To: design team
Subject: kick-off, 3-in-1 camera quadcopter

A toy brand that sells online wants a small camera quadcopter with its own hand-held remote. One craft has to serve three kinds of play: flying indoors, driving over the floor on wheels, and rolling along and up walls. Its buyers are families. Parcels get dropped and disappointed owners send toys back, so the parts that suffer most must be replaceable at home.

What it has to do:
- Change from one use to another by hand, without tools.
- In flight, keep the blades off walls and curtains that it brushes against.
- Drive at about 1 m/s on a hard floor, pass under furniture with 70 mm of room, and clear 12 mm underneath.
- Measure no more than 210 mm in length, width or height in any form, and weigh no more than 80 g.
- Run from one 3.7 V rechargeable cell, drawing about 11 W in hover, for 9 minutes a charge. Owners will buy spare cells, so the cell must come out by hand. It charges from a USB-A port within an hour.
- Record 720p video on a micro SD card that the owner can take out.
- Answer its remote at 100 m in the open.
- Survive a fall of 1 m onto a hard floor.

The remote is for children's hands: no wider than 180 mm, powered by AA cells. The battery compartment must open only with a tool, and opening it must not leave any small part loose.

Volume is 100,000 kits a year. The maker is a plastics moulder with a hand assembly line, who buys in motors, cells and camera modules. He wants plain two-part moulds, with slides only where a piece can't be released otherwise. The line has screwdrivers, small presses and glue, but no plastic welding.

## Design

**What the brief comes down to**

Hover power rules everything. At the 80 g limit each of four rotors lifts 0.196 N. With 55 mm blades the ideal power is T^1.5/√(2ρA) = 1.15 W each, or 4.6 W in all. From 11 W that asks for 42% efficiency, which is a lot at this size. At 71 g it is 3.8 W, or 35%. So I aim below 75 g. The other load cases are the whole craft on one wheel (0.7 N), a sideways skid, and the 1 m fall.

**Air, floor and wall from one craft**

1. *Clip-on attachments.* Four guards serve for flying, four small wheels on struts for driving, and two large wheels on a rod for walls. Fixed small wheels would be simpler, but they would carry about 11 g into every flight.

2. *The rotors do all the pushing.* The craft tilts and its thrust rolls it along. Two geared wheel motors of about 5 g each would raise hover power by (81/71)^1.5, or 22%, and break the 80 g limit. Free wheels need little force: journal friction acts at 1.6 mm radius against a wheel radius of 30 mm.

3. *Propellers of 55 mm on a 78 mm square.* At the same efficiency, 45 mm blades would need about 14 W. Blades of 65 mm would reach x = 71.5 mm and strike the small wheels' rims, which begin at 70.5 mm. Diagonal rotors turn the same way. Front blades are white and rear ones red, so the pilot can see the heading.

4. *Direct drive.* An 8.5 x 20 mm coreless motor gives about 0.74 mN·m/A. Hover needs an estimated 0.86 mN·m, against 0.9 rated and 1.5 at a 2 A limit. Gears would pay only with larger rotors, which the wheels rule out. The motor's own bearings carry the propeller, pressed onto the 1 mm shaft.

**Keeping wheels and walls out of the blades**

5. *Small wheels, 60 mm.* With the craft level, their tops are the highest point, at 60 mm, and the feet clear the floor by 14.5 mm. The rims run 4 mm outboard of the blade tips. With the whole craft on one wheel, the 3.2 mm journal sees 0.7 N x 10 mm / 3.2 mm³ = 2.2 MPa.

6. *Large wheels, 155 mm.* The furthest blade tip passes 70.8 mm from the rod, so wheels under 142 mm would let it touch the wall. These leave 6.7 mm. Their spokes pass 25.6 mm from the blades.

7. *A 2 mm carbon rod, 178 mm long.* At 138 mm the spokes would pass only 5.6 mm from the blades, and about 0.35 N sideways on a rim would bring them together, by estimate only twice what a skid gives. With 0.36 N on a wheel, 76 mm out from the clip, the rod sees 35 MPa and bends about 0.5 mm. It weighs 0.86 g; steel would weigh 4.4 g. The rod lies in a groove across the canopy. Two toes of its clip turn under the groove's rear wall, and a sprung tab latches.

8. *Guards in the plane of the blades.* The band stands 4.7 mm outside the tips and its end beads 4.3 mm. Each covers 130° of the outer side, so it meets a wall ahead or alongside first. A full ring would be stiffer but heavier.

**A frame that takes the falls**

9. *One nylon (PA6) moulding* forms deck, arms and motor pods. Separate arms would put joints where a fall loads them most. The arms are channels open below, and ribs under the deck carry their bending across the body.

10. *Motors held without screws.* Each can stands over ledges and under two snap lips. Two ribs, 8.2 to 8.42 mm apart, grip the 8.5 mm can. They need to resist only 1.5 mN·m / 4.25 mm = 0.35 N. Plain lips would let the can turn once damp nylon has swollen.

11. *One socket per pod.* Struts and guards share a lug with a 3.4 mm bore. A split peg snaps through it and a yoke bears on the pod.

**Power and signals**

12. *A 550 mAh pouch, 11 x 16 x 43 mm.* With 450 mAh the craft would weigh 68 g on its small wheels and fly for only 8.5 minutes. On the large ones, at 73 g, 9 minutes take 450 mAh x 9 / 8.5 x (73/68)^1.5 = 530 mAh, if the cell is run flat. The belly that holds it ends 3.6 mm above the soles of the feet. It slides in at the tail over a sprung tongue of the belly, which hooks behind it. Its plug is the only switch: 9 A, against 8.2 A at most.

13. *Short leads.* Motor and light leads run in the arms' channels and up through the deck to keyed 3 A plugs on a 19 x 45.5 mm board. The canopy clamps the battery lead. A 31 mm wire is a quarter wave at 2.4 GHz.

14. *Camera in the chin,* taped into the belly, with its card reached from the side.

**The remote**

15. Two ABS shells and an orange strip enclose one board, with two bought two-axis sticks and nine switches. Props in the lower shell back the board under the sticks, so thumbs can't overload its screws. Four AA cells lie behind a door with two tongues and a necked screw that can't fall out.

**Making**

- Injection moulding suits nearly all the plastic pieces: 100,000 kits need 400,000 small wheels and as many guards.
- PA6: frame, struts, rod clip and rod ends, where pieces snap or take knocks.
- PP: propellers, wheels and guards. It bends without cracking and runs well on nylon.
- ABS: canopy, belly, and the remote's shells and keys, for finish and true size.
- Most ribs have 0.5° of draft, and most bosses 0.5 to 1°. Deep bosses are cored, so that the faces don't sink.
- The frame parts at its underside without slides. Pegs and rod bores need them.
- Feet are pressed silicone. Foam pads and the display window are die-cut. Boards are FR4. The line can't solder, so they must come with parts and leads soldered on; who solders the leads to the remote's battery contacts has to be settled with the maker.

**Assembly and service**

1. Press the motors into the frame, pushing on the cans.
2. Lay the motor leads in the arms, fit lights, cell pad and feet, and pass the plugs up through the deck.
3. Screw down the flight board and plug in.
4. Tape the camera into the belly, pass its plug up, screw on the belly, plug the camera in, and screw on the canopy from below.
5. Press on the propellers, snap wheels to struts and struts to pods, then slide in card and cell.
6. Build the remote face down: window, board with keys and domes, supply plug, lower shell, strip, cells, door, thumb caps.
7. Glue clip and ends to the rod.

The owner can replace propellers (four spares are packed), wheels, struts, guards and cell. A motor means unscrewing canopy and belly. A broken arm means a new frame, hardly a job for home, so the fall test must show that the arms outlast the parts that the owner can change.

**Check against the brief**

- Change by hand: everything snaps or latches; ease for children to be tested.
- Blades off walls: to be tested. I estimate that about 1 N at a guard's free end, or 9 N over a spoke, closes the gap. It is for brushes, not crashes.
- 1 m/s on the floor, and rolling up walls: to be tested.
- 70 mm of room: 60 mm when level, but lifting one end to drive adds 125 mm x sin 1° = 2.2 mm per degree. That leaves about 4.5° of tilt; to be tested. Ground clearance of 12 mm: met, 14.5 mm.
- 210 mm: met; the longest form is 202 mm, across the large wheels.
- 80 g: met on paper. My tally by piece is 71 g on the small wheels, 73 g on the large ones and 63 g with the guards.
- 3.7 V: met. 11 W: missed on the wheels, not shown with the guards. At 68 g the motors would take an estimated 3 A x 3.7 V = 11.1 W in hover, so with the guards they take 11.1 x (63/68)^1.5 = 9.9 W, on the small wheels 11.8 W and on the large ones 11.1 x (73/68)^1.5 = 12.3 W. Camera, lights and controls add 0.22 A x 3.7 V = 0.8 W, which makes 10.7, 12.6 and 13.1 W. The guards' figure is 3% under on an estimate, so the hover current must be measured. The wheels are 15% and 19% over. That stays open: these forms must get lighter or the propellers more efficient, or the buyer must be asked to allow 13.1 W. The large wheels take each motor to 0.82 x 73/68 = 0.88 mN·m of its rated 0.9; the motors' heat is to be tested.
- 9 minutes: met on paper with the guards, not shown on the wheels. All these times run the cell flat. The large wheels, the heaviest form, get 8.5 x 550/450 / (73/68)^1.5 = 9.3 minutes, the small ones about 9.7 and the guards about 11. If a tenth of the charge stays in the cell, both wheeled forms fall short. Its usable charge at 3.5 A has to be measured; if that is too little, the craft needs less mass or a larger cell.
- Cell out by hand: met. Charge within an hour: 0.55 Ah / 0.75 A = 44 minutes, plus the final taper; to be tested. At 0.6 A it would be 55 minutes, too long with the taper. The port must give 0.75 A, as a USB 3 port can; one of 0.5 A takes at least 66 minutes and misses the hour. Whether the buyer will settle for a 0.75 A port is not yet asked. That current is 1.4 C, so the cell's maker must allow it.
- 720p and removable card: met by the bought module.
- 100 m: to be tested.
- 1 m fall: to be tested.
- Remote: met, 158 mm wide, AA cells, screwed door with captive screw.

A weak spot still to be mended: the rod lies about 4 mm ahead of the centre of mass, so the craft hangs nose-up until its rotors level it. The canopy's groove must move back by that much, unless the buyer, once asked, lets the tilt stay.

One to be tested before release: about 0.35 N x 25.6/5.6 x 56/76 = 1.2 N sideways on a large rim still brings spokes and blades together. By estimate that is nearly seven times what a skid gives, but a crash can give more, and a struck blade can throw chips at a child. The rims have to be pushed and knocked; if they come too close, the size limit leaves the rod another (210 - 202) / 2 = 4 mm a side.

design.py (build123d, millimetres) builds the pieces and their assembly, and ends with product, the parts list, where each made piece names the folder of its shop programs. Its other words: bodies: what moves as one, the first standing still; joins: how the copies of a body hold; joints: a tree, each at 0 in the pose drawn; after: joints that move first; holds_by: the pair that keeps a setting, or hand, or load; followers: pushed along until they touch; rolls: how it runs on the floor; cables: drawn only; order: each copy with the way it comes from, and how far; show: about six seconds of the product at work; comes_out: pulls right out; along: threaded on before the wire is fixed; beside: lies by the product; limbs: a latch, tab or flap that bends as part of its piece; yearly: how many are made in a year; spec: the ratings, loads, sizes and flows of such a product; turn: leaves its place by turning; drives: what moves each axis; tools: tool points with their payload; balances: it walks, flies, swims or balances. Part 1 of 3:

FILE: design.py
"""3-in-1 camera quadcopter on its small wheels, with its attachments, its remote and its accessories."""

import functools
import math

from build123d import *


DRAFT = 1  # degrees, on moulded walls
TIGHT = 0.09  # of a moulded push fit, on the diameter
SLOPE = math.tan(math.radians(DRAFT))
ABOVE = (Align.CENTER, Align.CENTER, Align.MIN)
BELOW = (Align.CENTER, Align.CENTER, Align.MAX)

# ---- Axes. The nose points to -y; heights are over the floor.
ROTOR = 39  # from the middle to each rotor, along x and y
CORNERS = [(-1, 1), (1, 1), (1, -1), (-1, -1)]  # rear left, rear right, front right, front left
PROP_ANGLES = [9, 60, -22, 52]
PROP_HANDS = [1, -1, 1, -1]  # 1 turns anticlockwise, seen from above
PROP_Z = 51
WHEEL_D, WHEEL_W = 60, 3
AXLE_Y, AXLE_Z = 62.5, WHEEL_D / 2
WHEEL_X, HUB_X = 72, 62  # middle of a small wheel's rim, and inner face of its hub

# ---- Coreless motor 8.5 x 20
MOTOR_D, MOTOR_L, MOTOR_SHAFT, MOTOR_OUT, MOTOR_NOSE = 8.5, 20, 1, 5, 3
MOTOR_Z = 47.5  # front face of the can

# ---- Propeller
PROP_D, PROP_PITCH, PROP_ROOT = 55, 29, 4.5  # inside PROP_ROOT the blade untwists into the hub
PROP_CHORDS = [(1, 3), (4, 4.2), (8, 6), (12, 7.4), (16, 7.9), (20, 7.6), (23.5, 6.8), (26, 5.7), (PROP_D / 2, 4)]  # radius, chord
BLADE_T, BLADE_EDGE = (1, 0.9), 0.3  # thickness at the root and at the tip, and of the edges
AEROFOIL = [(0.5, 0), (0.46, 0.5), (0.37, 0.85), (0.18, 1), (-0.08, 0.95), (-0.32, 0.66), (-0.5, 0)]  # its back, from the leading edge, in shares of chord and height
PROP_HUB_D, PROP_HUB_LOW, PROP_HUB_TOP = 4, -2.4, 2.9
PROP_BORE = 0.97

# ---- Frame
WALL = 1
FRAME_Z, DECK_Z = 28, 32.5  # underside and top of the deck
BODY = [(0, -44), (6.5, -42.2), (11.7, -37), (14.3, -29), (14.7, -18), (14.3, -4), (13.6, 8), (11.6, 17), (8.8, 23), (5, 25.8), (0, 26.4)]  # right half of the outline
EARS, EAR_D = [(-13, -31), (13, -31)], 4  # the bosses of the belly's front screws stand out of the rim
SKIRT_END = 18  # behind it the deck is open below, for the cell
ARM_ROOT = {1: (14.4, 1.2), -1: (14.6, -22.5)}  # rear and front
ARM_W = {1: (9.6, 5.4), -1: (8, 5.2)}  # at the root and at the pod
ARM_TOP = (32.2, 34.6)  # at the root and at the pod
ARM_BEVEL, ARM_SIDE = 1.3, 1.3 * WALL
SPAR_X, RIB_T, RIB_Y = 9, 1.1, (-23, -15.2)  # under the deck the arms' webs run on to two spars, and cross ribs join these
BRIDGE_Y, BRIDGE_T, BRIDGE_LOW, BRIDGE_TOP = 1, 1.6, 30.7, 34.8  # the cross rib over the cell stands mostly above the deck
BRIDGE_END = (10.7, 3.4)  # over the rear arm's web
WAY_X, WAY_Y, WAY_SIZE = 11, {1: -3.5, -1: -20.2}, (2.6, 4.6)  # the plugs of an arm pass the deck here
GRIP_AT = 10  # from the pod: two posts pinch the motor's leads
BRACE = [(42.3, 35.6), (33.5, 15), (28, -1.5), (28.8, -12.8), (42.6, -35.2)]  # stay from the rear pod to the front pod
BRACE_TIE = (13.8, -8.6)  # where its cross tie meets the body
BRACE_W, BRACE_TIE_W, BRACE_T = 1.2, 2.2, 1.6
POD_R, POD_BORE, POD_DRAFT = 5.5, MOTOR_D - TIGHT, 0.43
POD_LOW, POD_TOP, FINGER_W = 22, 39.5, 4
LIP_R, LIP_T = 3.5, 1
LEDGE_Z, LEDGE_R = MOTOR_Z - MOTOR_L - 0.25, 3.3  # they stop the can when a propeller is pushed on
POD_RIB_W, POD_RIB_TIGHT, POD_RIB_LEAD = 0.8, (0.3, 0.08), 1  # tight at the ledge and at the top: two ribs spring the pod oval, and grip the can when the nylon is damp and warm
LEAD_NOTCH = 2.2
LUG_AT, LUG_D, LUG_TOP, PEG_D, PEG_L = 7.6, 5.4, 35, 3.4, 8.7  # socket of a strut or guard, on the pod's outer diagonal
PEG_PLAY, PEG_FLAT, PEG_BARB, PEG_BARB_W, PEG_CREST, PEG_SPLIT = 0.1, 1.5, 0.38, 1.2, LUG_TOP - FRAME_Z + 0.45, 6
FOOT_Z, FOOT_TOP, FOOT_TIGHT = 14.5, 25.2, 0.25

# ---- Fastenings of the craft
SCREW_D, SCREW_L, PILOT_D, CLEAR_D, BOSS_D = 1.4, 4, 1.1, 1.6, 3.2
BELLY_SCREWS = [*EARS, (-11.3, 9.5), (11.3, 9.5)]
CANOPY_SCREWS = [(-7.3, -35.5), (7.3, -35.5), (0, 19)]  # a driver reaches them past the belly
DRIVER_D = 3.4
CANOPY_SEAT_Z, CANOPY_SEAT_D, HEAD_WELL_D = 34.2, 5, 3.1

# ---- Flight board
BOARD_W, BOARD_Y, BOARD_CORNER, BOARD_T, BOARD_Z = 19, (-31.5, 14), 2.5, 0.8, 36.3
SOCKET_X, MOTOR_SOCKET_Y, LIGHT_SOCKET_Y = 6.3, {1: -1.3, -1: -19.7}, {1: 4, -1: -25}  # rear and front
BOARD_SCREWS = [(0, BRIDGE_Y), (0, RIB_Y[0])]
CAMERA_SOCKET = (0, -28.3)
POWER_PADS, AERIAL_PAD = [(-6, 10.6), (-3.2, 11.8)], (7.6, -6)
SOCKET_PITCH, SOCKET_L, SOCKET_H = 1.2, 4.5, 1.4  # Molex Pico-EZmate
WIRE_D, MOTOR_WIRE_D, CHARGER_WIRE_D, POWER_WIRE_D = 0.6, 0.8, 1.2, 1.6  # AWG 30, 28, 26 and 22
LIGHT_AT, LIGHT_L, LIGHT_W, LIGHT_T = 11, 8, 2.6, 0.5  # along the arm from its root

# ---- Canopy
CANOPY_INSET, CANOPY_TOP = 0.7, 46
CANOPY_CROWN = [(0, -27), (1.6, -26.5), (3, -25), (3.8, -22), (4, -16), (4, -9), (3.6, -3), (3, 0), (2.2, 2), (1.2, 3), (0, 3.2)]
SPINE = [(-4, 10.8, 7.9, 45.5), (22.6, 7.4, 5.3, 41.8)]  # y, half width at the foot and at the top, height
GROOVE_Y, GROOVE_Z, GROOVE_W = -4, 44.4, 4  # seat of the rod
CLIP_PLAY, SLOT_SWING = 0.1, 1.1  # of the rod's clip in its holes, and the room of its tab to spring aside
LEAD_EXIT, LEAD_EXIT_ANGLE, LEAD_Z, LEAD_GAP = (-9.6, 18.6), 122, DECK_Z + 2.2, POWER_WIRE_D - 0.15

BELLY_Z, BELLY_END = 18.1, 21
CATCH_ROOT, CATCH_W, CATCH_HOOK, CATCH_RAMP, CATCH_SWING = 14.5, (14, 10), (6, 2.8), 3.2, 9  # the floor runs on under the cell as a sprung tongue, with a hook
BELLY = [(5.4, -39.8), (5.4, -34.6), (9.4, -30.6), (9.4, BELLY_END + 4)]  # right half of the tub
FLOOR_Z = BELLY_Z + WALL
CELL_W, CELL_L, CELL_T, CELL_Y = 16, 43, 11, -8.8  # CELL_Y: its inner end
CATCH_Y = CELL_Y + CELL_L + 0.3
PAD_W, PAD_L, PAD_T, PAD_Y = 12, 14, 2, 9.5  # the cell squeezes the pad by 30%
LENS_D, LENS_Z, LENS_Y = 5.5, FLOOR_Z + 3.3, -40.4
CAMERA_W, CAMERA_Y, CAMERA_TOP, CAMERA_HEAD = 16.2, (-30, -10.2), FLOOR_Z + 2.4, 7.4
CAMERA_POSTS = [(s * x, y, z) for x, y, z in ((6, -12, CAMERA_TOP), (3, -30.4, 2 * LENS_Z - FLOOR_Z)) for s in (-1, 1)]
CARD_W, CARD_L, CARD_T = 11, 15, 0.7  # micro SD
CARD_AT = (3, -21.5, CAMERA_TOP + 0.5)
PLUG_AT, PLUG_L = (-11.2, 43, 32), 6  # the two halves of the battery plug meet here

# ---- Wheel strut and small wheel
CLIP_T, STRUT_T, YOKE_T, YOKE_ARC = 3.6, 5, 1.3, 150  # height of a guard's clip, and of a strut's
STRUT_X, STRUT_Z, AXLE_D = 54.3, LUG_TOP + STRUT_T / 2, 5
STRUT = [(45, 44.8, STRUT_Z, 2.7, STRUT_T / 2), (47.5, 47.1, STRUT_Z, 2.7, STRUT_T / 2), (55.5, 53.5, 35.4, 2.7, 2.8), (57, STRUT_X, 33.6, 2.3, 3.2),
         (AXLE_Y - 2.7, STRUT_X, AXLE_Z, 2.3, 3), (AXLE_Y + 2.7, STRUT_X, AXLE_Z, 2.3, 2.7)]  # y, x, z, half width, half height
JOURNAL_D, BARB, BARB_L, SPLIT_W, SPLIT_L = 3.2, 0.45, 1.7, 1.2, 5.8
PLAY, END_PLAY = 0.2, 0.2  # of a hub on its journal
HUB_D, HUB_L, HUB_COLLAR, RIM_T = 8, 10.6, 4, 2.2  # the hub reaches in as a sleeve, flush with the axle
RECESS_D = AXLE_D - 0.5  # round the barbs; the axle's shoulder doesn't enter it, so a reversed wheel can't latch
SPOKES, SPOKE_W, SPOKE_T, SPOKE_FORK, SPOKE_SPREAD = 5, (1.6, 1.1), (3, 1.6), 15, 17  # wide and deep, at the hub and at the rim

# ---- Guard
GUARD_R, GUARD_ARC, GUARD_T, GUARD_RISE = 33, 130, 1.5, PROP_Z - LUG_TOP - CLIP_T / 2  # the band stands in the plane of the blades
GUARD_LOW, GUARD_HIGH, GUARD_TAPER, BEAD_D = 1.7, 3, 0.1, 2.3  # the band, below and above that plane
GUARD_SPOKE, GUARD_SPOKE_W = (1.6, 24), 1.9  # a spoke passes so far beside the motor's axis, at this angle
GUARD_RIB = [(POD_R + 0.5, 0, CLIP_T / 2 - 0.1), (8, 0, CLIP_T / 2 - 0.1), (29.3, 8.4, 1.5), (GUARD_R - 1.2, 12.7, 1.8), (GUARD_R + 0.4, 13, 0.9)]  # radius, height and half depth of a spoke, which turns up beyond the blades

# ---- Large wheel and rod
LARGE_D, LARGE_RIM_W, LARGE_RIM_T, LARGE_DISH = 155, 3.4, 2, 7
LARGE_SPOKE_W, LARGE_SPOKE_T, LARGE_SQUARE, LARGE_FORK = 1.3, (3, 1.6), 34.5, 51  # the spokes are deeper at the hub than at the rim
LARGE_HUB_D, LARGE_HUB_L, LARGE_SPOKE_Z = 7.4, 11, 1.6
ROD_D, ROD_L, ROD_COLLAR_X, ROD_COLLAR_D, ROD_JOURNAL_D, ROD_BARB = 2, 178, 88, 5.6, 4, 0.5
ROD_SPLIT_W, ROD_SPLIT_L = 1.8, 6  # pinched, the barbs pass the hub; the unsplit half of the journal keeps the wheel square and off the blades
ROD_CORE_D = 1.4
SLEEVE_D, SLEEVE_L, SLEEVE_SEAT, SOCKET_DEPTH = 3.8, 28, 20, 7.5
TOE_X, TOE_W, TOE_L, TOE_T, TOE_SLOPE = 5.6, 2.8, 4.4, 1.7, 1 / 6  # the toes slope as the canopy's back does
TAB_L, TAB_W, TAB_Z, FLAG = 12.7, 1.2, (-1.5, 1.7), (5.4, 3.8, 1.3)
HOOK_OUT, HOOK_L, HOOK_Z = 0.7, 2.3, CANOPY_TOP - WALL - GROOVE_Z - 0.05  # it catches under the canopy's roof

# ---- Remote, about its own middle
SHELL, SEAM_Z, FACE_Z = 1.8, 20, 32
REMOTE = [(0, -30), (19, -32.2), (37, -40), (49, -49.6), (56, -53.4), (63, -50.8), (72.6, -41), (78, -32), (78.8, -18), (76.3, 3), (70, 26), (62.2, 43), (56, 51.4), (43, 53), (21, 53.8), (0, 54)]
REMOTE_FACE = [(0, -24.4), (21, -26.8), (39.5, -35), (50.5, -44.8), (55.5, -48.4), (60.5, -46.4), (68.2, -38.2), (73, -30.5), (73.8, -18), (71.6, 2), (65.8, 24.5), (58.8, 40.5), (53.6, 47.6), (42, 49.2), (21, 50), (0, 50.2)]
REMOTE_SOLE = [(0, -25.4), (20.5, -27.4), (39, -34), (49.5, -41.4), (55, -44), (59.5, -42.5), (65.5, -36.6), (69.4, -29), (70, -17), (67.6, 1), (62, 22), (56, 38), (51, 44.6), (41, 46.8), (21, 48), (0, 48.4)]
STRIP_Y, STRIP_GAP = 43, 0.2  # the orange strip begins here
STICKS, STICK_Z, STICK_RANGE, STICK_LEAN = [(-44.5, 19), (44.5, 19)], 29, 25, [8, 0]  # the throttle stays where it is left
DOME_R, DOME_T, DOME_RIM, NECK_D, NECK_TOP, LEVER_D, LEVER_TOP = 15, 1.3, 1.7, 6.6, 20, 4, 18.5
CAP_D, CAP_LOW, CAP_TOP = 14.2, 16.5, 22.5
BEZEL_D, BEZEL_Z = 34, 36.6
GIMBAL_W, GIMBAL_H, GIMBAL_GATE = 16, 12, 9.2
GIMBAL_LEGS = [(x, y) for x in (-6.3, 6.3) for y in (-5, 5)]
GIMBAL_POTS = [[(-GIMBAL_W / 2 - 1.4, step) for step in (-2.5, 0, 2.5)], [(step, GIMBAL_W / 2 + 1.4) for step in (-2.5, 0, 2.5)]]
WINDOW_AT, WINDOW_W, WINDOW_H, WINDOW_BEVEL, PANE_T = (0, 26.3), 24, 13, 0.8, 0.8
POWER_AT, POWER_D = (0, -1), 12.4
CROSS_AT, CROSS_L, CROSS_W, CROSS_TOP, DISH_D, CROSS_ROCK = (-28.4, -9.6), 21.6, 6.6, 35, 29, 1.9
CROSS_FLANGE_D, CROSS_LOW = CROSS_L + 4, FACE_Z - SHELL - 1.7
ARROWS_AT, ARROW_D, KEY_STEP, KEY_TOP, KEY_PLAY = (28.4, -9.6), 7.4, 7.7, 33.8, 0.25
FOUR_WAYS = [(1, 0), (0, 1), (-1, 0), (0, -1)]
CROSS_SWITCHES = [(CROSS_AT[0] + a * KEY_STEP, CROSS_AT[1] + b * KEY_STEP) for a, b in FOUR_WAYS]
ARROW_SWITCHES = [(ARROWS_AT[0] + a * KEY_STEP, ARROWS_AT[1] + b * KEY_STEP) for a, b in FOUR_WAYS]
SWITCHES = [POWER_AT, *ARROW_SWITCHES, *CROSS_SWITCHES]
# Inside the remote
SWITCH_W, SWITCH_BODY_H, SWITCH_H, BUTTON_D, KEY_TRAVEL = 6, 3.5, 9.5, 3.5, 0.25
PANEL_W, PANEL_Y, PANEL_T, PANEL_TOP = 116, (-23, 34.5), 1.6, 21.5
PANEL_SCREWS = [(s * x, y) for x, y in ((21, 10), (48, -14)) for s in (-1, 1)]
PANEL_SOCKET, PANEL_AERIAL, PANEL_PEGS, PANEL_PEG_D = (12, 30.5), (-18, 24), [(-11, -18), (11, -18)], 2
BUZZER_AT, DUCT_D = (41, -2), 14
LCD_W, LCD_H, LCD_T, LCD_LEDGE, LCD_PINS, LCD_PITCH, LCD_OUT, LCD_Z = 30, 18, 2.8, 2.5, 10, 2, 1.27, 25.5
LCD_PAD, LCD_PAD_X = (5.5, 15, LCD_Z - PANEL_TOP), 11.8  # two foam pads carry the glass
LCD_AT = (WINDOW_AT[0], WINDOW_AT[1] - LCD_LEDGE / 2)
SHELL_SCREWS = [(s * x, y) for x, y in ((58, -34), (64.5, -3), (37.5, 38.5)) for s in (-1, 1)]
STRIP_SCREWS = [(-22, 47.2), (22, 47.2)]
BIG_SCREW_D, BIG_SCREW_L, BIG_PILOT_D, BIG_CLEAR_D, BIG_BOSS_D, BIG_WELL_D = 2.2, 6.5, 1.75, 2.5, 4.8, 4.8
TOWER_SEAT_Z, TOWER_TOP = 17, 18.5
AA_D, AA_L, AA_PITCH, AA_Z = 14.3, 50.3, 14.7, 9  # IEC R6
BAY_W, BAY_Y, BAY_TOP, BAY_WALL = 4 * AA_PITCH + 0.6, (-18.5, 37), 16.4, 1.3
DOOR_T, DOOR_LAP, DOOR_TOE, TONGUE_X, TONGUE_W = 1.5, 1.4, 4.6, 20, 8
DOOR_SCREW, DOOR_WELL, DOOR_BOSS_D, DOOR_HOLE_D = (0, 42.2), 2, 7, 1.9
DOOR_SCREW_L, DOOR_NECK_D, DOOR_NECK_L = 8, 1.5, 2.5  # the neck turns free in the door's hole, which the thread can't fall through
CONTACT_T, CONTACT_EDGE, CONTACT_PIP, TAG_TOP = 0.4, 1, 0.9, 20.4

REMOTE_AT = (-16, -168, 0)
LARGE_WHEELS_AT = [(-183.5, 20.5, 10), (-172, 6.3, 17)]
LARGE_WHEEL_LIFT, LARGE_WHEEL_LEAN = 4.36, (-2.5, -1.3)
ROD_AT = (-185.3, -109.2, -5.3)
GUARDS_AT = [(199.5, -15, -105), (183.5, 10.5, 94), (204, -6.5, 12), (181, 0, 179)]
SPARES_AT = [(168, -141, 4), (126, -119, -66), (160, -150.5, 3), (160, -159.5, 1)]
READER_AT = (217, -86, 109)
CHARGER_AT, CHARGER_PLUG_AT = (161, -120, 143), (130, -66, 2.45)


# ================================================================ Shared shapes

def flat(points, plane=Plane.XY):
    """A face with straight sides."""
    return plane * Face(Wire.make_polygon([(u, v, 0) for u, v in points]))


def both_sides(half):
    """An outline from its right half."""
    return [*half, *[(-x, y) for x, y in reversed(half) if x]]


def bar(a, b, wide):
    """A strip with round ends, from a to b."""
    with BuildSketch() as strip:
        with Locations(((a[0] + b[0]) / 2, (a[1] + b[1]) / 2)):
            SlotCenterToCenter(math.dist(a, b), wide, rotation=math.degrees(math.atan2(b[1] - a[1], b[0] - a[0])))
    return strip.sketch


def polar(r, degrees):
    return r * math.cos(math.radians(degrees)), r * math.sin(math.radians(degrees))


def inset(half, by):
    """The right half of a smooth outline, drawn in all round."""
    ring, out = both_sides(half), []
    for k, (x, y) in enumerate(half):
        way = ((Vector(ring[k + 1]) - Vector(x, y)).normalized() + (Vector(x, y) - Vector(ring[k - 1])).normalized()).normalized()
        out.append((x - by * way.Y if x else 0, y + by * way.X))
    return out


def plan(half, z, like):
    """A smooth, symmetric outline at the height z; its points are spaced as those of like."""
    ring, model = [Vector(x, y, z) for x, y in both_sides(half)], both_sides(like)
    count = len(ring)
    spans = [math.dist(model[k], model[(k + 1) % count]) for k in range(count)]
    rates = [(ring[(k + 1) % count] - ring[k]) / spans[k] for k in range(count)]
    ways = [(rates[k] * spans[k - 1] + rates[k - 1] * spans[k]) / (spans[k] + spans[k - 1]) for k in range(count)]
    return Face(Wire([Edge.make_bezier(ring[k - 1], ring[k - 1] + ways[k - 1] * spans[k - 1] / 3, ring[k] - ways[k] * spans[k - 1] / 3, ring[k]) for k in range(count)]))


def mound(foot, crown, z0, z1, like, wall=0):
    """A body that leaves its foot with draft and rounds over into a flat crown. With wall: the room inside it."""
    way = math.copysign(1, z1 - z0)
    foot, crown, high = inset(foot, wall), inset(crown, wall / 5), z1 - z0 - way * wall
    levels = []
    for degrees in (-10 if wall else 0, 14, 28, 42, 56, 70, 82):
        rise = math.sin(math.radians(degrees)) / math.sin(math.radians(82))
        t = 0.1 * rise + 0.9 * (1 - math.cos(math.radians(max(degrees, 0)))) / (1 - math.cos(math.radians(82)))
        levels.append(plan([(a + (c - a) * t, b + (d - b) * t) for (a, b), (c, d) in zip(foot, crown)], z0 + high * rise, like))
    with BuildPart() as body:
        loft(levels)
    return body.part


def post(d, root, tip, slope=SLOPE):
    """A drafted boss or core pin, d across at its tip."""
    with BuildPart() as pin:
        revolve(flat([(0, root), (d / 2 + slope * abs(tip - root), root), (d / 2, tip), (0, tip)], Plane.XZ), Axis.Z)
    return pin.part


def block(wide, long, root, tip):
    """A drafted rib or pocket, wide x long at its root."""
    with BuildPart() as rib:
        with BuildSketch(Plane.XY.offset(root)):
            Rectangle(wide, long)
        extrude(amount=tip - root, taper=DRAFT / 2)
    return rib.part


def rod(d, z0, z1):
    return Solid.make_cylinder(d / 2, z1 - z0, Plane.XY.offset(z0))


# ================================================================ Craft

def arm_plane(sx, sy, along):
    """The cross section of an arm, so far from its root; and the arm's length."""
    root, pod = Vector(sx * ARM_ROOT[sy][0], ARM_ROOT[sy][1]), Vector(sx * ROTOR, sy * ROTOR)
    way = (pod - root).normalized()
    return Plane(root + way * along, x_dir=Vector(0, 0, 1).cross(way), z_dir=way), (pod - root).length


def arm_size(sy, along):
    """Width and top of an arm."""
    t = along / arm_plane(1, sy, 0)[1]
    return ARM_W[sy][0] + (ARM_W[sy][1] - ARM_W[sy][0]) * t, ARM_TOP[0] + (ARM_TOP[1] - ARM_TOP[0]) * t


def in_arm(sx, sy, along, across, z):
    return arm_plane(sx, sy, along)[0].from_local_coords((across, z, 0))


def arm(sx, sy, wall=0):
    """A tapered arm with bevelled edges. With wall: the channel under it."""
    sections = []
    for along in (-11 - wall, arm_plane(sx, sy, 0)[1]):
        wide, top = arm_size(sy, along)
        half, top, bevel = wide / 2 - ARM_SIDE * wall / WALL, top - wall, ARM_BEVEL - 0.6 * wall
        sections.append(flat(both_sides([(half, FRAME_Z - wall), (half - 0.12, top - bevel), (half - 0.12 - bevel, top)]), arm_plane(sx, sy, along)[0]))
    with BuildPart() as beam:
        loft(sections, ruled=True)
    return beam.part


def deck(wall=0):
    """The middle of the frame. With wall: the hollow under it, which is open at the tail."""
    with BuildPart() as body:
        loft([plan(inset(BODY, wall), FRAME_Z - wall, BODY), plan(inset(BODY, wall + 0.15), DECK_Z - wall, BODY)], ruled=True)
        if wall:
            extrude(flat([(SKIRT_END - 0.3, FRAME_Z - 2), (SKIRT_END + 12, FRAME_Z - 2), (SKIRT_END + 12, DECK_Z - WALL), (SKIRT_END + 0.3, DECK_Z - WALL)], Plane.YZ), 16, both=True)
    return body.part


def pod():
    """A motor pod, its outer side toward +x: the can is pushed from above between two ribs into a taper, and two fingers snap over it."""
    top = MOTOR_Z + LIP_T
    with BuildPart() as cup:
        revolve(flat([(0, POD_LOW), (POD_R - 0.08, POD_LOW), (POD_R, FRAME_Z), (POD_R - 0.2, POD_TOP), (POD_R - 0.4, top - 0.5), (POD_R - 0.9, top), (0, top)], Plane.XZ), Axis.Z)
        for side in (-1, 1):
            extrude(flat([(side * (FINGER_W / 2 + 0.5), POD_TOP), (side * 8, POD_TOP), (side * 8, top + 1), (side * (FINGER_W / 2 - 0.2), top + 1)], Plane.YZ), 8, both=True, mode=Mode.SUBTRACT)
        with Locations((LUG_AT, 0)):
            add(post(LUG_D, FRAME_Z, LUG_TOP))
        with Locations((POD_R + 0.4, 0)):
            add(block(3.6, 4.4, FRAME_Z, LUG_TOP))
    return cup.part


def pod_core():
    """The part of a pod's bore that opens downward: the foot's socket, and the way under the two lips."""
    r, half, mouth = POD_BORE / 2, FINGER_W / 2 + 0.5, POD_BORE / 2 + POD_DRAFT
    with BuildPart() as core:
        revolve(flat([(0, POD_LOW), (mouth, POD_LOW), (mouth - 0.05, LEDGE_Z - WALL), (r + 0.22, POD_TOP), (r, MOTOR_Z), (0, MOTOR_Z)], Plane.XZ), Axis.Z)
        for side in (-1, 1):
            extrude(flat([(side * (half + 0.2), LEDGE_Z - WALL), (side * 8, LEDGE_Z - WALL), (side * 8, MOTOR_Z + 1), (side * (half - 0.15), MOTOR_Z + 1)], Plane.YZ), 8, both=True, mode=Mode.SUBTRACT)
    return core.part


def pod_rib():
    """It stands on a ledge, and has a lead-in at the pod's rim."""
    low, high = [(MOTOR_D - tight) / 2 for tight in POD_RIB_TIGHT]
    wall = POD_BORE / 2 + 0.2
    with BuildPart() as rib:
        extrude(flat([(low, LEDGE_Z), (wall, LEDGE_Z), (wall, POD_TOP), (high, POD_TOP - POD_RIB_LEAD)], Plane.XZ), POD_RIB_W, both=True)
        add(block(2 * POD_R, POD_RIB_W, LEDGE_Z, POD_TOP), mode=Mode.INTERSECT)
    return rib.part


def pod_bore():
    r = POD_BORE / 2
    with BuildPart() as bore:
        revolve(flat([(0, POD_LOW), (LEDGE_R, POD_LOW), (LEDGE_R, LEDGE_Z), (r, LEDGE_Z), (r + 0.18, POD_TOP), (LIP_R, POD_TOP),
                      (LIP_R, MOTOR_Z + 0.2), (r + 0.1, MOTOR_Z + LIP_T), (0, MOTOR_Z + LIP_T)], Plane.XZ), Axis.Z)
        add(pod_core())
        with PolarLocations(0, 2, 90):
            add(pod_rib(), mode=Mode.SUBTRACT)
    return bore.part


def lead_notch(sx, sy):
    """The motor's leads leave the pod here."""
    with BuildPart() as notch:
        with Locations(toward_body(sx, sy) * Pos(POD_R - 0.6, 0)):
            add(block(3, LEAD_NOTCH, POD_LOW, FRAME_Z + 2))
    return notch.part


def at_pod(sx, sy, z=0):
    return Pos(sx * ROTOR, sy * ROTOR, z) * Rot(0, 0, math.degrees(math.atan2(sy, sx)))


def toward_body(sx, sy, z=0):
    """At a pod, with +x along its arm."""
    way = arm_plane(sx, sy, 0)[0].z_dir
    return Pos(sx * ROTOR, sy * ROTOR, z) * Rot(0, 0, math.degrees(math.atan2(-way.Y, -way.X)))


def ribs():
    """The ladder under the deck, which carries the arms' bending across the body."""
    front, middle, rear = [(SPAR_X, y) for y in (*RIB_Y, BRIDGE_Y)]
    with BuildPart() as ladder:
        with BuildSketch(Plane.XY.offset(DECK_Z - WALL)):
            for sy, side, along, knot in ((-1, -1, 3, front), (-1, 1, 4, middle), (1, -1, -4, middle), (1, 1, 6, rear)):
                web = in_arm(1, sy, along, side * (arm_size(sy, along)[0] - ARM_SIDE) / 2, 0)
                add(bar((web.X, web.Y), knot, RIB_T))
            for a, b in ((front, rear), (front, (0, RIB_Y[0])), (middle, (0, RIB_Y[1]))):
                add(bar(a, b, RIB_T))
            mirror(about=Plane.YZ)
        extrude(amount=FRAME_Z - DECK_Z + WALL, taper=DRAFT / 2)
    return ladder.part


@functools.cache
def make_frame():
    pods = [at_pod(*c) for c in CORNERS]
    with BuildPart() as hollow:
        add(deck(WALL))
        add([arm(*c, WALL) for c in CORNERS])
        add(ribs(), mode=Mode.SUBTRACT)
    with BuildPart() as frame:
        add(deck())
        add([arm(*c) for c in CORNERS])
        with BuildSketch(Plane.XY.offset(FRAME_Z)):
            for a, b in zip(BRACE, BRACE[1:]):
                add(bar(a, b, BRACE_W))
            add(bar(BRACE[3], BRACE_TIE, BRACE_TIE_W))
            mirror(about=Plane.YZ)
        extrude(amount=BRACE_T, taper=2 * DRAFT)
        add(hollow.part, mode=Mode.SUBTRACT)
        with Locations((0, BRIDGE_Y)):
            add(block(2 * SPAR_X, BRIDGE_T, DECK_Z - WALL, BRIDGE_LOW))
        with BuildSketch(Plane.XY.offset(DECK_Z)):
            add(bar((0, BRIDGE_Y), (SPAR_X, BRIDGE_Y), BRIDGE_T))
            add(bar((SPAR_X, BRIDGE_Y), BRIDGE_END, BRIDGE_T))
            mirror(about=Plane.YZ)
        extrude(amount=BRIDGE_TOP - DECK_Z)
        with Locations(*pods):
            add(pod())
            add(pod_bore(), mode=Mode.SUBTRACT)
            with Locations((LUG_AT, 0)):
                add(rod(PEG_D, FRAME_Z, LUG_TOP), mode=Mode.SUBTRACT)
                add(post(PEG_D, LUG_TOP, LUG_TOP - 0.3, 1), mode=Mode.SUBTRACT)
        add([lead_notch(*c) for c in CORNERS], mode=Mode.SUBTRACT)
        with Locations(*[toward_body(*c) * Pos(GRIP_AT, side * (MOTOR_WIRE_D + 0.7)) for c in CORNERS for side in (-1, 1)]):
            add(post(1.5, ARM_TOP[1] - 1.5, FRAME_Z + 0.6))
        with Locations(Pos(*LEAD_EXIT) * Rot(0, 0, LEAD_EXIT_ANGLE) * Pos(-1, 0)):  # the canopy clamps the battery lead on this saddle
            add(block(2.2, 3, DECK_Z - 0.2, LEAD_Z - LEAD_GAP / 2))
        with Locations(*EARS):
            add(post(EAR_D - 0.2, FRAME_Z, DECK_Z))
        # Bosses and windows of the deck
        with Locations(*BELLY_SCREWS):
            add(post(BOSS_D, DECK_Z - WALL / 2, FRAME_Z))
            add(rod(PILOT_D, FRAME_Z - 1, FRAME_Z - WALL + SCREW_L + 0.7), mode=Mode.SUBTRACT)
        with Locations(*CANOPY_SCREWS):
            add(post(CANOPY_SEAT_D, DECK_Z, CANOPY_SEAT_Z))
            add(rod(HEAD_WELL_D, FRAME_Z - 1, CANOPY_SEAT_Z - WALL), mode=Mode.SUBTRACT)
            add(rod(CLEAR_D, DECK_Z + 0.5, CANOPY_SEAT_Z), mode=Mode.SUBTRACT)
        with Locations(*BOARD_SCREWS):
            add(post(BOSS_D, DECK_Z, BOARD_Z))
            add(rod(PILOT_D, BOARD_Z + BOARD_T - SCREW_L - 0.5, BOARD_Z), mode=Mode.SUBTRACT)  # blind, so that no point faces the cell
        with Locations(*[(sx * (BOARD_W / 2 - 1.5), WAY_Y[sy]) for sx, sy in CORNERS]):  # rests under the sockets
            add(post(1.4, DECK_Z, BOARD_Z))
        for x, y, z in CAMERA_POSTS:
            with Locations((x, y)):
                add(post(1.4, DECK_Z - WALL, z + 0.05))
        with BuildSketch(Plane.XY.offset(DECK_Z - WALL - 1)):
            with Locations(*[(sx * WAY_X, WAY_Y[sy]) for sx, sy in CORNERS]):
                RectangleRounded(*WAY_SIZE, 1)
            with Locations((0, BOARD_Y[0] - 1.9)):
                RectangleRounded(6, 2.6, 0.8)
            with Locations((0, -6.5)):
                RectangleRounded(10, 7, 2)
        extrude(amount=WALL + 2, mode=Mode.SUBTRACT)
    return frame.part


def spine(wall=0):
    """The raised back of the canopy."""
    sections = []
    for (y, foot, top, high), way in zip(SPINE, (0, -1)):
        half = [(foot - wall, DECK_Z - wall), (foot - wall - 0.7, high - 2.2 - 0.4 * wall), (top - 0.4 * wall, high - wall), (0, high + 0.7 - wall)]
        sections.append(Face(Wire.make_polygon([(x, y + way * (wall + 0.08 * (z - DECK_Z)), z) for x, z in both_sides(half)])))
    with BuildPart() as back:
        loft(sections, ruled=True)
    return back.part


def groove(wall=0):
    with BuildPart() as seat:
        with BuildSketch(Plane.YZ):
            with Locations((GROOVE_Y, GROOVE_Z)):
                r = GROOVE_W / 2 + wall
                Circle(r)
                Polygon(polar(r, -4), (r + 0.45, 4), (-r - 0.45, 4), polar(r, 184), align=None)
        extrude(amount=16, both=True)
    return seat.part


def canopy_body(wall=0):
    with BuildPart() as body:
        add(mound(inset(BODY, CANOPY_INSET), CANOPY_CROWN, DECK_Z, CANOPY_TOP, BODY, wall))
        add(spine(wall))
        add(groove(wall), mode=Mode.SUBTRACT)
    return body.part


def lead_exit():
    with BuildPart() as notch:
        with Locations(Pos(*LEAD_EXIT) * Rot(0, 0, LEAD_EXIT_ANGLE)):
            add(block(11, 3.6, DECK_Z - 1, LEAD_Z + LEAD_GAP / 2))
    return notch.part


def toe_holes():
    """The toes of the rod's clip go down through the groove's floor here, and swing up under its rear wall."""
    front, rear = -TOE_T - CLIP_PLAY, GROOVE_W / 2 + 1.2 * WALL
    with BuildPart() as holes:
        for side in (-1, 1):
            extrude(flat([(y, z + CLIP_PLAY / 2) for y, z in ((front, -TOE_L), (rear, -TOE_L), (rear, -rear * TOE_SLOPE), (0, 0), (front, 0))],
                         Plane.YZ.shift_origin((0, GROOVE_Y, GROOVE_Z)).offset(side * TOE_X)), TOE_W / 2 + CLIP_PLAY, both=True)
    return holes.part


def tab_slot():
    """The clip's tab folds forward into this slot, and hooks under its right edge."""
    with BuildPart() as slot:
        with Locations(((CLIP_PLAY - SLOT_SWING) / 2, GROOVE_Y - TAB_L / 2 - 0.4)):
            add(block(TAB_W + CLIP_PLAY + SLOT_SWING, TAB_L, CANOPY_TOP + 1, GROOVE_Z + TAB_Z[0] - 0.3))
    return slot.part


@functools.cache
def make_canopy():
    with BuildPart() as boss:  # cored to the wall
        add(post(BOSS_D - 0.2, CANOPY_TOP, CANOPY_SEAT_Z))
        add(rod(PILOT_D, CANOPY_SEAT_Z, CANOPY_TOP), mode=Mode.SUBTRACT)
    with BuildPart() as room:
        add(canopy_body(WALL))
        with Locations(*CANOPY_SCREWS):
            add(boss.part, mode=Mode.SUBTRACT)
    with BuildPart() as canopy:
        add(canopy_body())
        add(room.part, mode=Mode.SUBTRACT)
        add([toe_holes(), tab_slot(), lead_exit()], mode=Mode.SUBTRACT)
    return canopy.part


def tub(wall=0):
    """The trough of the belly. With wall: the room for camera and cell."""
    with BuildPart() as trough:
        with BuildSketch(Plane.XY.offset(FRAME_Z)) as rim:
            add(flat(both_sides(BELLY)))
            if wall:
                offset(amount=-wall, kind=Kind.INTERSECTION)
        extrude(rim.sketch, BELLY_Z + wall - FRAME_Z, dir=(0, 0, 1), taper=DRAFT / 2)
        chamfer(trough.faces().sort_by(Axis.Z)[0].edges(), 0.9 - 0.6 * wall)
    return trough.part


def belly_notches():
    """Openings for the lens and the memory card; a fingernail reaches under the card."""
    with BuildPart() as notches:
        with BuildSketch(Plane.XZ.offset(-LENS_Y - 2.5)):
            with Locations((0, LENS_Z)):
                r = LENS_D / 2 + 0.1
                Circle(r)
                Polygon(polar(r, -2), (r + 0.15, 7), (-r - 0.15, 7), polar(r, 182), align=None)
        extrude(amount=8)
        with Locations((12, CARD_AT[1])):
            add(block(9, CARD_W + 1, FRAME_Z + 1, FLOOR_Z + 0.5))
    return notches.part


def cell_catch():
    """The tongue shields the cell from below. The cell rides in over its two ramps; a finger presses them down to let it out."""
    (wide, high), end = CATCH_HOOK, CATCH_Y + CATCH_RAMP
    with BuildPart() as catch:
        with BuildSketch(Plane.XY.offset(BELLY_Z)) as tongue:
            add(flat(both_sides([(CATCH_W[0] / 2, CATCH_ROOT - 1), (CATCH_W[0] / 2, CATCH_ROOT + 8), (CATCH_W[1] / 2, end)])))
            fillet(tongue.vertices().group_by(Axis.Y)[-1], 1.5)
        extrude(amount=WALL)
        with Locations((0, CATCH_Y + WALL / 2, FLOOR_Z)):
            Box(wide, WALL, high, align=ABOVE)
        ramp = flat([(CATCH_Y + WALL, FLOOR_Z), (end, FLOOR_Z), (CATCH_Y + WALL, FLOOR_Z + high)], Plane.YZ)
        for side in (-1, 1):
            extrude(Pos(side * (wide - WALL) / 2, 0) * ramp, WALL / 2, both=True)
    return catch.part


@functools.cache
def make_belly():
    with BuildPart() as belly:
        extrude(plan(BODY, FRAME_Z, BODY), WALL, dir=(0, 0, -1))
        split(bisect_by=Plane.XZ.offset(-SKIRT_END), keep=Keep.TOP)
        with Locations(*EARS):
            add(rod(EAR_D, FRAME_Z - WALL, FRAME_Z))
        add(tub())
        add(tub(WALL), mode=Mode.SUBTRACT)
        split(bisect_by=Plane((0, BELLY_END, FRAME_Z), z_dir=(0, FLOOR_Z - FRAME_Z, BELLY_END - CATCH_ROOT)), keep=Keep.TOP)
        add(cell_catch())
        with Locations((0, CELL_Y - 0.65)):  # stop between cell and camera
            add(block(2 * BELLY[-1][0] - WALL, 1.1, FLOOR_Z - 0.2, FLOOR_Z + 4))
        add(belly_notches(), mode=Mode.SUBTRACT)
        with Locations(*BELLY_SCREWS):
            add(rod(CLEAR_D, FRAME_Z - WALL, FRAME_Z), mode=Mode.SUBTRACT)
        with Locations(*CANOPY_SCREWS):
            add(rod(DRIVER_D, BELLY_Z, FRAME_Z), mode=Mode.SUBTRACT)
    return belly.part


@functools.cache
def make_foot():
    """A silicone bung under each motor. Its spigot is a thick, closed ring that is squeezed in the pod, and the motor's leads pass over it."""
    r = POD_BORE / 2 + POD_DRAFT + FOOT_TIGHT
    with BuildPart() as foot:
        revolve(flat([(0, FOOT_Z), (1.6, FOOT_Z), (2.3, FOOT_Z + 0.7), (3.5, POD_LOW - 2.2), (POD_R - 0.1, POD_LOW - 0.8), (POD_R - 0.1, POD_LOW), (r, POD_LOW),
                      (r, FOOT_TOP - 0.4), (r - 0.4, FOOT_TOP), (2.4, FOOT_TOP), (2.1, POD_LOW), (0.8, FOOT_Z + 3.5), (0, FOOT_Z + 3.5)], Plane.XZ), Axis.Z)
    return foot.part


def blade_slope(r):
    """Rise of the blade across its chord."""
    return PROP_PITCH * r / (2 * math.pi * (r * r + PROP_ROOT ** 2))


def blade_section(r, chord, hand):
    """An aerofoil with a flat underside, a round nose and a thin trailing edge."""
    high = BLADE_T[0] + (BLADE_T[1] - BLADE_T[0]) * 2 * r / PROP_D - BLADE_EDGE

    def at(across, up):
        return Vector(r, hand * across * chord, across * chord * blade_slope(r) + up)
    back = [at(across, BLADE_EDGE / 2 + share * high) for across, share in AEROFOIL]
    under = [back[-1], at(-0.5, -BLADE_EDGE / 2), at(0.5, -BLADE_EDGE / 2), back[0]]
    return Face(Wire([Edge.make_spline(back), *[Edge.make_line(a, b) for a, b in zip(under, under[1:])]]))


def propeller(hand):
    with BuildPart() as prop:
        add(rod(PROP_HUB_D, PROP_HUB_LOW, PROP_HUB_TOP))
        fillet(prop.edges().sort_by(Axis.Z)[-1], 1.3)
        blade = loft([blade_section(r, chord, hand) for r, chord in PROP_CHORDS], mode=Mode.PRIVATE)
        with PolarLocations(0, 2):
            add(blade)
        add(rod(PROP_BORE, PROP_HUB_LOW, MOTOR_Z + MOTOR_OUT - PROP_Z), mode=Mode.SUBTRACT)
        add(post(PROP_BORE, PROP_HUB_LOW, PROP_HUB_LOW + 0.3, 1), mode=Mode.SUBTRACT)
    return prop.part


@functools.cache
def make_propeller_a():
    return propeller(1)


@functools.cache
def make_propeller_b():
    return propeller(-1)


def clip(high):
    """What struts and guards share: a yoke that bears on the pod, and a seat on its lug. The motor's axis is the z axis, z = 0 the clip's middle."""
    inner = POD_R - 0.13
    with BuildPart() as yoke:
        revolve(flat([(inner, -high / 2), (inner + YOKE_T, -high / 2), (inner + YOKE_T, high / 2), (inner, high / 2)], Plane.XZ.rotated((0, 0, -YOKE_ARC / 2))), Axis.Z, YOKE_ARC)
        with Locations(*[polar(inner + 1, s * YOKE_ARC / 2) for s in (-1, 1)]):
            Cylinder(0.95, high)
        with Locations((LUG_AT + 0.4, 0)):
            Cylinder(LUG_D / 2 - 0.15, high)
    return yoke.part


def peg():
    """It hangs from z = 0 and slides in the lug; its split end snaps out below. The barbs' backs slope: they draw the clip onto the lug, and a hand can pull it."""
    r, crest = (PEG_D - PEG_PLAY) / 2, PEG_D / 2 + PEG_BARB
    with BuildPart() as pin:
        revolve(flat([(0, 0), (r, 0), (r, 1.2 - PEG_L), (r - 0.4, -PEG_L), (0, -PEG_L)], Plane.XZ), Axis.Z)
        Box(2 * r, 2 * PEG_FLAT, PEG_L, align=BELOW, mode=Mode.INTERSECT)
        extrude(flat(both_sides([(PEG_FLAT, crest - PEG_FLAT - PEG_CREST), (crest, -PEG_CREST), (crest, -PEG_CREST - 0.2), (r - 0.3, -PEG_L)]), Plane.YZ), PEG_BARB_W / 2, both=True)
        with Locations((0, 0, -PEG_L)):
            add(block(PEG_D + 2, SPLIT_W, 0, PEG_SPLIT), mode=Mode.SUBTRACT)
    return pin.part


def journal(d, start, hub, barb):
    """A split journal along x, with a barb at the end of each prong."""
    end, r = start + hub + 2 * END_PLAY, d / 2
    with BuildPart() as pin:
        revolve(flat([(start - 1, 0), (start - 1, r), (end, r), (end, r + barb), (end + 0.4, r + barb), (end + BARB_L, r - 0.3), (end + BARB_L, 0)]), Axis.X)
        with Locations(*[(end + BARB_L / 2, 0, s * (r + 0.3)) for s in (-1, 1)]):  # flats, so that the barbs pass the bore
            Box(BARB_L, d + 2, 2, mode=Mode.SUBTRACT)
    return pin.part


def journal_split(start, hub, long, wide):
    with BuildPart() as slot:
        end = start + hub + 2 * END_PLAY + BARB_L
        extrude(bar((end - long, 0), (end + 1, 0), wide), 4, both=True)
    return slot.part


@functools.cache
def make_strut_a():
    """The strut of the rear right corner, about the craft's middle."""
    shoulder, axle = HUB_X - END_PLAY, Location((0, AXLE_Y, AXLE_Z))
    with BuildPart() as strut:
        loft([flat([(x + a, z + b) for a, b in both_sides([(w - 0.4, -h), (w, 0), (w - 0.4, h)])], Plane.XZ.offset(-y)) for y, x, z, w, h in STRUT], ruled=True)
        with Locations(at_pod(1, 1, STRUT_Z)):
            add(clip(STRUT_T))
        with Locations((at_pod(1, 1, LUG_TOP) * Pos(LUG_AT, 0)).position):
            add(peg())
        with Locations(axle):
            with Locations(((STRUT_X + shoulder) / 2, 0)):
                Cylinder(AXLE_D / 2, shoulder - STRUT_X, rotation=(0, 90, 0))
            add(journal(JOURNAL_D, shoulder, HUB_L, BARB))
            add(journal_split(shoulder, HUB_L, SPLIT_L, SPLIT_W), mode=Mode.SUBTRACT)
    return strut.part


@functools.cache
def make_strut_b():
    with BuildPart() as strut:
        mirror(make_strut_a(), Plane.YZ)
    return strut.part


@functools.cache
def make_small_wheel():
    """Its axis is z; the hub's inner face lies on z = 0."""
    r, bore, half, mid = WHEEL_D / 2, (JOURNAL_D + PLAY) / 2, WHEEL_W / 2, WHEEL_X - HUB_X
    collar, depths = mid - HUB_COLLAR, [(HUB_D / 2 - 1, SPOKE_T[0] / 2), (SPOKE_FORK / 2, SPOKE_T[0] / 2), (r - 1, SPOKE_T[1] / 2)]
    with BuildPart() as wheel:
        with BuildSketch(Plane.XY.offset(mid)):
            with PolarLocations(0, SPOKES):
                add(bar((HUB_D / 2, 0), (SPOKE_FORK, 0), SPOKE_W[0]))
                for side in (-1, 1):
                    add(bar((SPOKE_FORK, 0), polar(r - RIM_T + 0.2, side * SPOKE_SPREAD), SPOKE_W[1]))
        extrude(amount=WHEEL_W, both=True)
        revolve(flat([*[(x, mid - z) for x, z in depths], *[(x, mid + z) for x, z in reversed(depths)]], Plane.XZ), Axis.Z, mode=Mode.INTERSECT)
        with BuildSketch(Plane.XZ) as rim:
            with Locations((r - RIM_T / 2, mid)):
                Rectangle(RIM_T, WHEEL_W)
            fillet(rim.vertices().group_by(Axis.X)[-1], 1)
        revolve(axis=Axis.Z)
        revolve(flat([(bore + 0.25, 0), (AXLE_D / 2, 0), (AXLE_D / 2 + 0.06, collar), (HUB_D / 2 - 0.1, collar), (HUB_D / 2, mid), (HUB_D / 2 - 0.05, mid + half),
                      (RECESS_D / 2, mid + half), (RECESS_D / 2, HUB_L), (bore, HUB_L), (bore, 0.5)], Plane.XZ), Axis.Z)
    return wheel.part


def board_outline():
    half = BOARD_W / 2
    return both_sides([(half - BOARD_CORNER, BOARD_Y[0]), (half, BOARD_Y[0] + BOARD_CORNER), (half, BOARD_Y[1] - BOARD_CORNER), (half - BOARD_CORNER, BOARD_Y[1])])


@functools.cache
def make_flight_board():
    with BuildPart() as board:
        extrude(flat(board_outline()), BOARD_T)
        with Locations(*BOARD_SCREWS):
            Hole(CLEAR_D / 2)
    return board.part


@functools.cache
def make_cell_pad():
    """Foam under the deck: it keeps the cell from rattling."""
    with BuildPart() as pad:
        with BuildSketch():
            RectangleRounded(PAD_W, PAD_L, 1.5)
        extrude(amount=PAD_T)
    return pad.part


# ---- Bought for the craft

@functools.cache
def make_motor_can():
    with BuildPart() as can:
        Cylinder(MOTOR_D / 2, MOTOR_L, align=BELOW)
        fillet(can.edges().group_by(Axis.Z)[-1], 0.3)
        Cylinder(MOTOR_NOSE / 2, 0.5, align=ABOVE)
        with Locations((0, 0, -MOTOR_L)):  # the rear cap lies inside the rolled rim
            Cylinder(MOTOR_D / 2 - 0.5, 0.8, mode=Mode.SUBTRACT)
        with PolarLocations(MOTOR_D * 0.3, 3, 90):  # vents
            Hole(0.35, 0.6)
        with Locations((0, 0, 0.5)):
            Hole(MOTOR_SHAFT / 2 + 0.03, MOTOR_L - 1.5)
    return can.part


@functools.cache
def make_motor_shaft():
    with BuildPart() as shaft:
        add(rod(MOTOR_SHAFT, 3 - MOTOR_L, MOTOR_OUT))
        chamfer(shaft.edges().group_by(Axis.Z)[-1], 0.1)
    return shaft.part


@functools.cache
def make_cell():
    """Pouch cell; its protection board and thermistor lie under the tape at its outer end."""
    with BuildPart() as cell:
        with Locations((0, CELL_L / 2, CELL_T / 2)):
            Box(CELL_W, CELL_L, CELL_T)
        fillet(cell.edges(), 1.4)
    return cell.part


@functools.cache
def make_camera():
    """Camera module, where it is taped into the belly: board, push-push card socket, sensor head and lens."""
    with BuildPart() as camera:
        with Locations((0, sum(CAMERA_Y) / 2, CAMERA_TOP)):
            Box(CAMERA_W, CAMERA_Y[1] - CAMERA_Y[0], 0.8, align=BELOW)
            Box(10, 12, CAMERA_TOP - FLOOR_Z, align=BELOW)
        with Locations((1, CARD_AT[1], CAMERA_TOP)):
            Box(13.6, CARD_W + 2, 1.8, align=ABOVE)
        with Locations(CARD_AT):
            Box(CARD_L, CARD_W, CARD_T - 0.03, align=ABOVE, mode=Mode.SUBTRACT)
        with Locations((0, CAMERA_Y[0] - 3, FLOOR_Z)):
            Box(CAMERA_HEAD, 7, 2 * (LENS_Z - FLOOR_Z), align=ABOVE)
        with Locations(Location((0, LENS_Y, LENS_Z), (-90, 0, 0))):
            Cylinder(LENS_D / 2, 6, align=ABOVE)
            Cone(LENS_D / 2 - 0.7, 0.9, 0.8, align=ABOVE, mode=Mode.SUBTRACT)
    return camera.part


@functools.cache
def make_memory_card():
    with BuildPart() as card:
        Box(CARD_L, CARD_W, CARD_T, align=ABOVE)
        with Locations((CARD_L / 2 - 0.75, 0)):  # ridge for the fingernail
            Box(1.5, CARD_W, 1, align=ABOVE)
        with Locations((-CARD_L / 2, CARD_W / 2)):  # key
            Box(12, 2.6, 2, mode=Mode.SUBTRACT)
    return card.part


@functools.cache
def make_light():
    """A strip of board with one LED, which hangs from z = 0."""
    with BuildPart() as light:
        Box(LIGHT_L, LIGHT_W, LIGHT_T, align=BELOW)
        with Locations((1.5, 0, -LIGHT_T)):
            Box(2, 1.25, 0.7, align=BELOW)
    return light.part


@functools.cache
def make_aerial():
    """A quarter wave of insulated wire, 31 mm."""
    with BuildPart() as aerial:
        with BuildLine():
            FilletPolyline((0, 0, 0), (0, 0, 3.6), (-2.6, -19, 3.6), (-10.6, -22, 3.6), radius=2)
        with BuildSketch():
            Circle(WIRE_D / 2)
        sweep()
    return aerial.part


def socket(pins):
    """Low board socket, open above; the wires leave toward +x."""
    with BuildPart() as header:
        Box(SOCKET_L, SOCKET_PITCH * (pins + 1.5), SOCKET_H, align=ABOVE)
        add(plug(pins, -0.04), mode=Mode.SUBTRACT)
    return header.part


def plug(pins, grow=0):
    with BuildPart() as housing:
        with Locations((0.3, 0, 0.25)):
            Box(SOCKET_L - 0.6, SOCKET_PITCH * (pins + 0.3) + grow, SOCKET_H - 0.1, align=ABOVE)
            with Locations((0, SOCKET_PITCH * (pins + 0.3) / 2)):  # key
                Box(1, 0.6, SOCKET_H - 0.1, align=ABOVE)
    return housing.part


@functools.cache
def make_battery_plug():
    """Two solid pins at 2.0 mm (BT2.0), on the cell's lead."""
    with BuildPart() as housing:
        Box(5.8, 4.5, PLUG_L - 3, align=BELOW)
        Box(4.4, 3.1, 3.6, align=ABOVE)
        with Locations((0, 1.7)):  # key
            Box(1, 0.5, 3.6, align=ABOVE)
    return housing.part


@functools.cache
def make_battery_socket():
    with BuildPart() as housing:
        Box(5.8, 4.9, PLUG_L, align=ABOVE)
        Box(4.36, 3.06, 3.8, align=ABOVE, mode=Mode.SUBTRACT)
        with Locations((0, 1.7)):  # keyway
            Box(1.1, 0.6, 3.8, align=ABOVE, mode=Mode.SUBTRACT)
    return housing.part


@functools.cache
def screw(d, long):
    """Pan-head tapping screw with a cross recess."""
    r, high = 0.95 * d, 0.83 * d
    with BuildPart() as one:
        revolve(flat([(0, -long), (0.1 * d, -long), (d / 2, 0.8 * d - long), (d / 2, 0), (r, 0), (r, 0.55 * high), (0.68 * r, high), (0, high)], Plane.XZ), Axis.Z)
        with Locations((0, 0, high)):
            for turn in (0, 90):
                Box(d, 0.22 * d, high, rotation=(0, 0, turn), mode=Mode.SUBTRACT)
    return one.part

# ================================================================ Attachments

@functools.cache
def make_guard():
    """The motor's axis is the z axis, the yoke's middle lies at z = 0."""
    r, half, low, high = GUARD_R, GUARD_T / 2, GUARD_RISE - GUARD_LOW, GUARD_RISE + GUARD_HIGH
    offset_by, heading = GUARD_SPOKE
    line, side = Plane.YZ.shift_origin((0, offset_by, 0)), GUARD_SPOKE_W / 2
    with BuildPart() as spokes:
        loft([Rot(0, 0, heading) * flat(both_sides([(side - 0.08, z - deep), (side, z), (side - 0.08, z + deep)]), line.offset(math.sqrt(x * x - offset_by ** 2))) for x, z, deep in GUARD_RIB], ruled=True)
        mirror(about=Plane.XZ)
    with BuildPart() as guard:
        revolve(flat([(r - half, low), (r + half, low), (r + half, low + 0.6), (r + half - 0.08, high), (r - half + 0.08, high), (r - half, low + 0.6)], Plane.XZ.rotated((0, 0, -GUARD_ARC / 2))), Axis.Z, GUARD_ARC)
        split(bisect_by=Plane((r + 1, 0, high), z_dir=(GUARD_TAPER, 0, -1)), keep=Keep.TOP)  # the band tapers toward its ends
        with Locations(*[polar(r, s * GUARD_ARC / 2) for s in (-1, 1)]):
            add(rod(BEAD_D, low, GUARD_RISE + 1.3))
        add(spokes.part)
        add(clip(CLIP_T))
        with Locations((LUG_AT, 0, -CLIP_T / 2)):
            add(peg())
    return guard.part


def large_dish():
    """Radius and height of the middle of a large wheel's spokes."""
    rim = LARGE_D / 2 - LARGE_RIM_W
    return [(LARGE_HUB_D / 2 - 1, LARGE_SPOKE_Z), (LARGE_HUB_D / 2 + 1, LARGE_SPOKE_Z), (rim - 0.5, LARGE_SPOKE_Z + LARGE_DISH), (rim + 1, LARGE_SPOKE_Z + LARGE_DISH)]


@functools.cache
def make_large_wheel():
    """Its axis is z. On the rod the hub's free end faces the collar, and the barbs catch on the face at z = 0."""
    r, bore = LARGE_D / 2, (ROD_JOURNAL_D + PLAY) / 2
    spoke = [(x, z, LARGE_SPOKE_T[k // 2] / 2) for k, (x, z) in enumerate(large_dish())]
    fork = polar(LARGE_FORK, 45)
    with BuildPart() as wheel:
        with BuildSketch():
            with PolarLocations(0, 4):
                for a, b in (((0, 0), (r, 0)), ((0, 0), fork), (fork, (r, fork[1])), (fork, (fork[0], r)), ((LARGE_SQUARE, 0), (0, LARGE_SQUARE))):
                    add(bar(a, b, LARGE_SPOKE_W))
        extrude(amount=LARGE_HUB_L)
        revolve(flat([*[(x, z - half) for x, z, half in spoke], *[(x, z + half) for x, z, half in reversed(spoke)]], Plane.XZ), Axis.Z, mode=Mode.INTERSECT)
        with BuildSketch(Plane.XZ):
            with Locations((r - LARGE_RIM_W / 2, LARGE_SPOKE_Z + LARGE_DISH)):
                RectangleRounded(LARGE_RIM_W, LARGE_RIM_T, 0.25)
        revolve(axis=Axis.Z)
        revolve(flat([(bore, 0), (LARGE_HUB_D / 2, 0), (LARGE_HUB_D / 2, LARGE_SPOKE_Z), (LARGE_HUB_D / 2 - 0.3, LARGE_HUB_L), (bore + 0.4, LARGE_HUB_L), (bore + 0.1, LARGE_HUB_L - 0.5)], Plane.XZ), Axis.Z)
    return wheel.part


def rod_socket(inner, mouth):
    """A bore along x in which the rod is glued; it opens toward its mouth."""
    r = ROD_D / 2 + 0.04
    with BuildPart() as bore:
        revolve(flat([(inner, 0), (inner, r), (mouth, r + 0.6 * SLOPE * abs(mouth - inner)), (mouth, 0)]), Axis.X)
    return bore.part


@functools.cache
def make_rod():
    with BuildPart() as axle:
        Cylinder(ROD_D / 2, ROD_L, rotation=(0, 90, 0))
        chamfer(axle.edges().filter_by(GeomType.CIRCLE), 0.2)
    return axle.part


@functools.cache
def make_rod_clip():
    """With the tab upright, the toes go into the two holes of the canopy's groove; a quarter turn forward swings them under its rear wall, and the tab latches in its slot.

    The craft hangs on the rigid toes. The hook's back is square; the flag is pushed aside to free it.
    """
    side, (wide, long, thick) = TAB_W / 2, FLAG
    with BuildPart() as toes:
        with BuildSketch():
            add([bar((x, 0), (x, TOE_W / 2 - TOE_L), TOE_W) for x in (-TOE_X, TOE_X)])
        extrude(amount=-TOE_T)
        split(bisect_by=Plane.XZ, keep=Keep.TOP)
        split(bisect_by=Plane((0, 0, 0), z_dir=(0, TOE_SLOPE, -1)), keep=Keep.TOP)
    with BuildPart() as clamp:
        revolve(flat(both_sides([(SLEEVE_L / 2, 0), (SLEEVE_L / 2, ROD_D / 2 + 0.65), (SLEEVE_SEAT / 2, SLEEVE_D / 2)])), Axis.X)
        add(toes.part)
        extrude(flat([(0, TAB_Z[0]), (TAB_L, TAB_Z[0]), (TAB_L, TAB_Z[1]), (0, TAB_Z[1])], Plane.YZ), side, both=True)
        extrude(flat([(-side, TAB_Z[0]), (-side, HOOK_Z), (-side - HOOK_OUT, HOOK_Z), (-side - HOOK_OUT, 0)], Plane.XZ.offset(HOOK_L / 2 - TAB_L)), HOOK_L / 2, both=True)
        with BuildSketch(Plane.XY.offset(TAB_Z[1])) as flag:
            with Locations((wide / 2 - side, TAB_L - long / 2)):
                Rectangle(wide, long)
            fillet(flag.vertices().group_by(Axis.X)[-1], 1)
        extrude(amount=thick)
        add([rod_socket(0, way * SLEEVE_L / 2) for way in (-1, 1)], mode=Mode.SUBTRACT)
    return clamp.part


def journal_core():
    """Beyond the rod's end the journal is cored out, up to a wall before its split, so that it doesn't sink."""
    tip = ROD_COLLAR_X + LARGE_HUB_L + END_PLAY + BARB_L
    with BuildPart() as core:
        with Locations(Rot(0, 90, 0)):
            add(post(ROD_CORE_D, ROD_L / 2, tip - ROD_SPLIT_L - ROD_SPLIT_W / 2 - WALL))
    return core.part
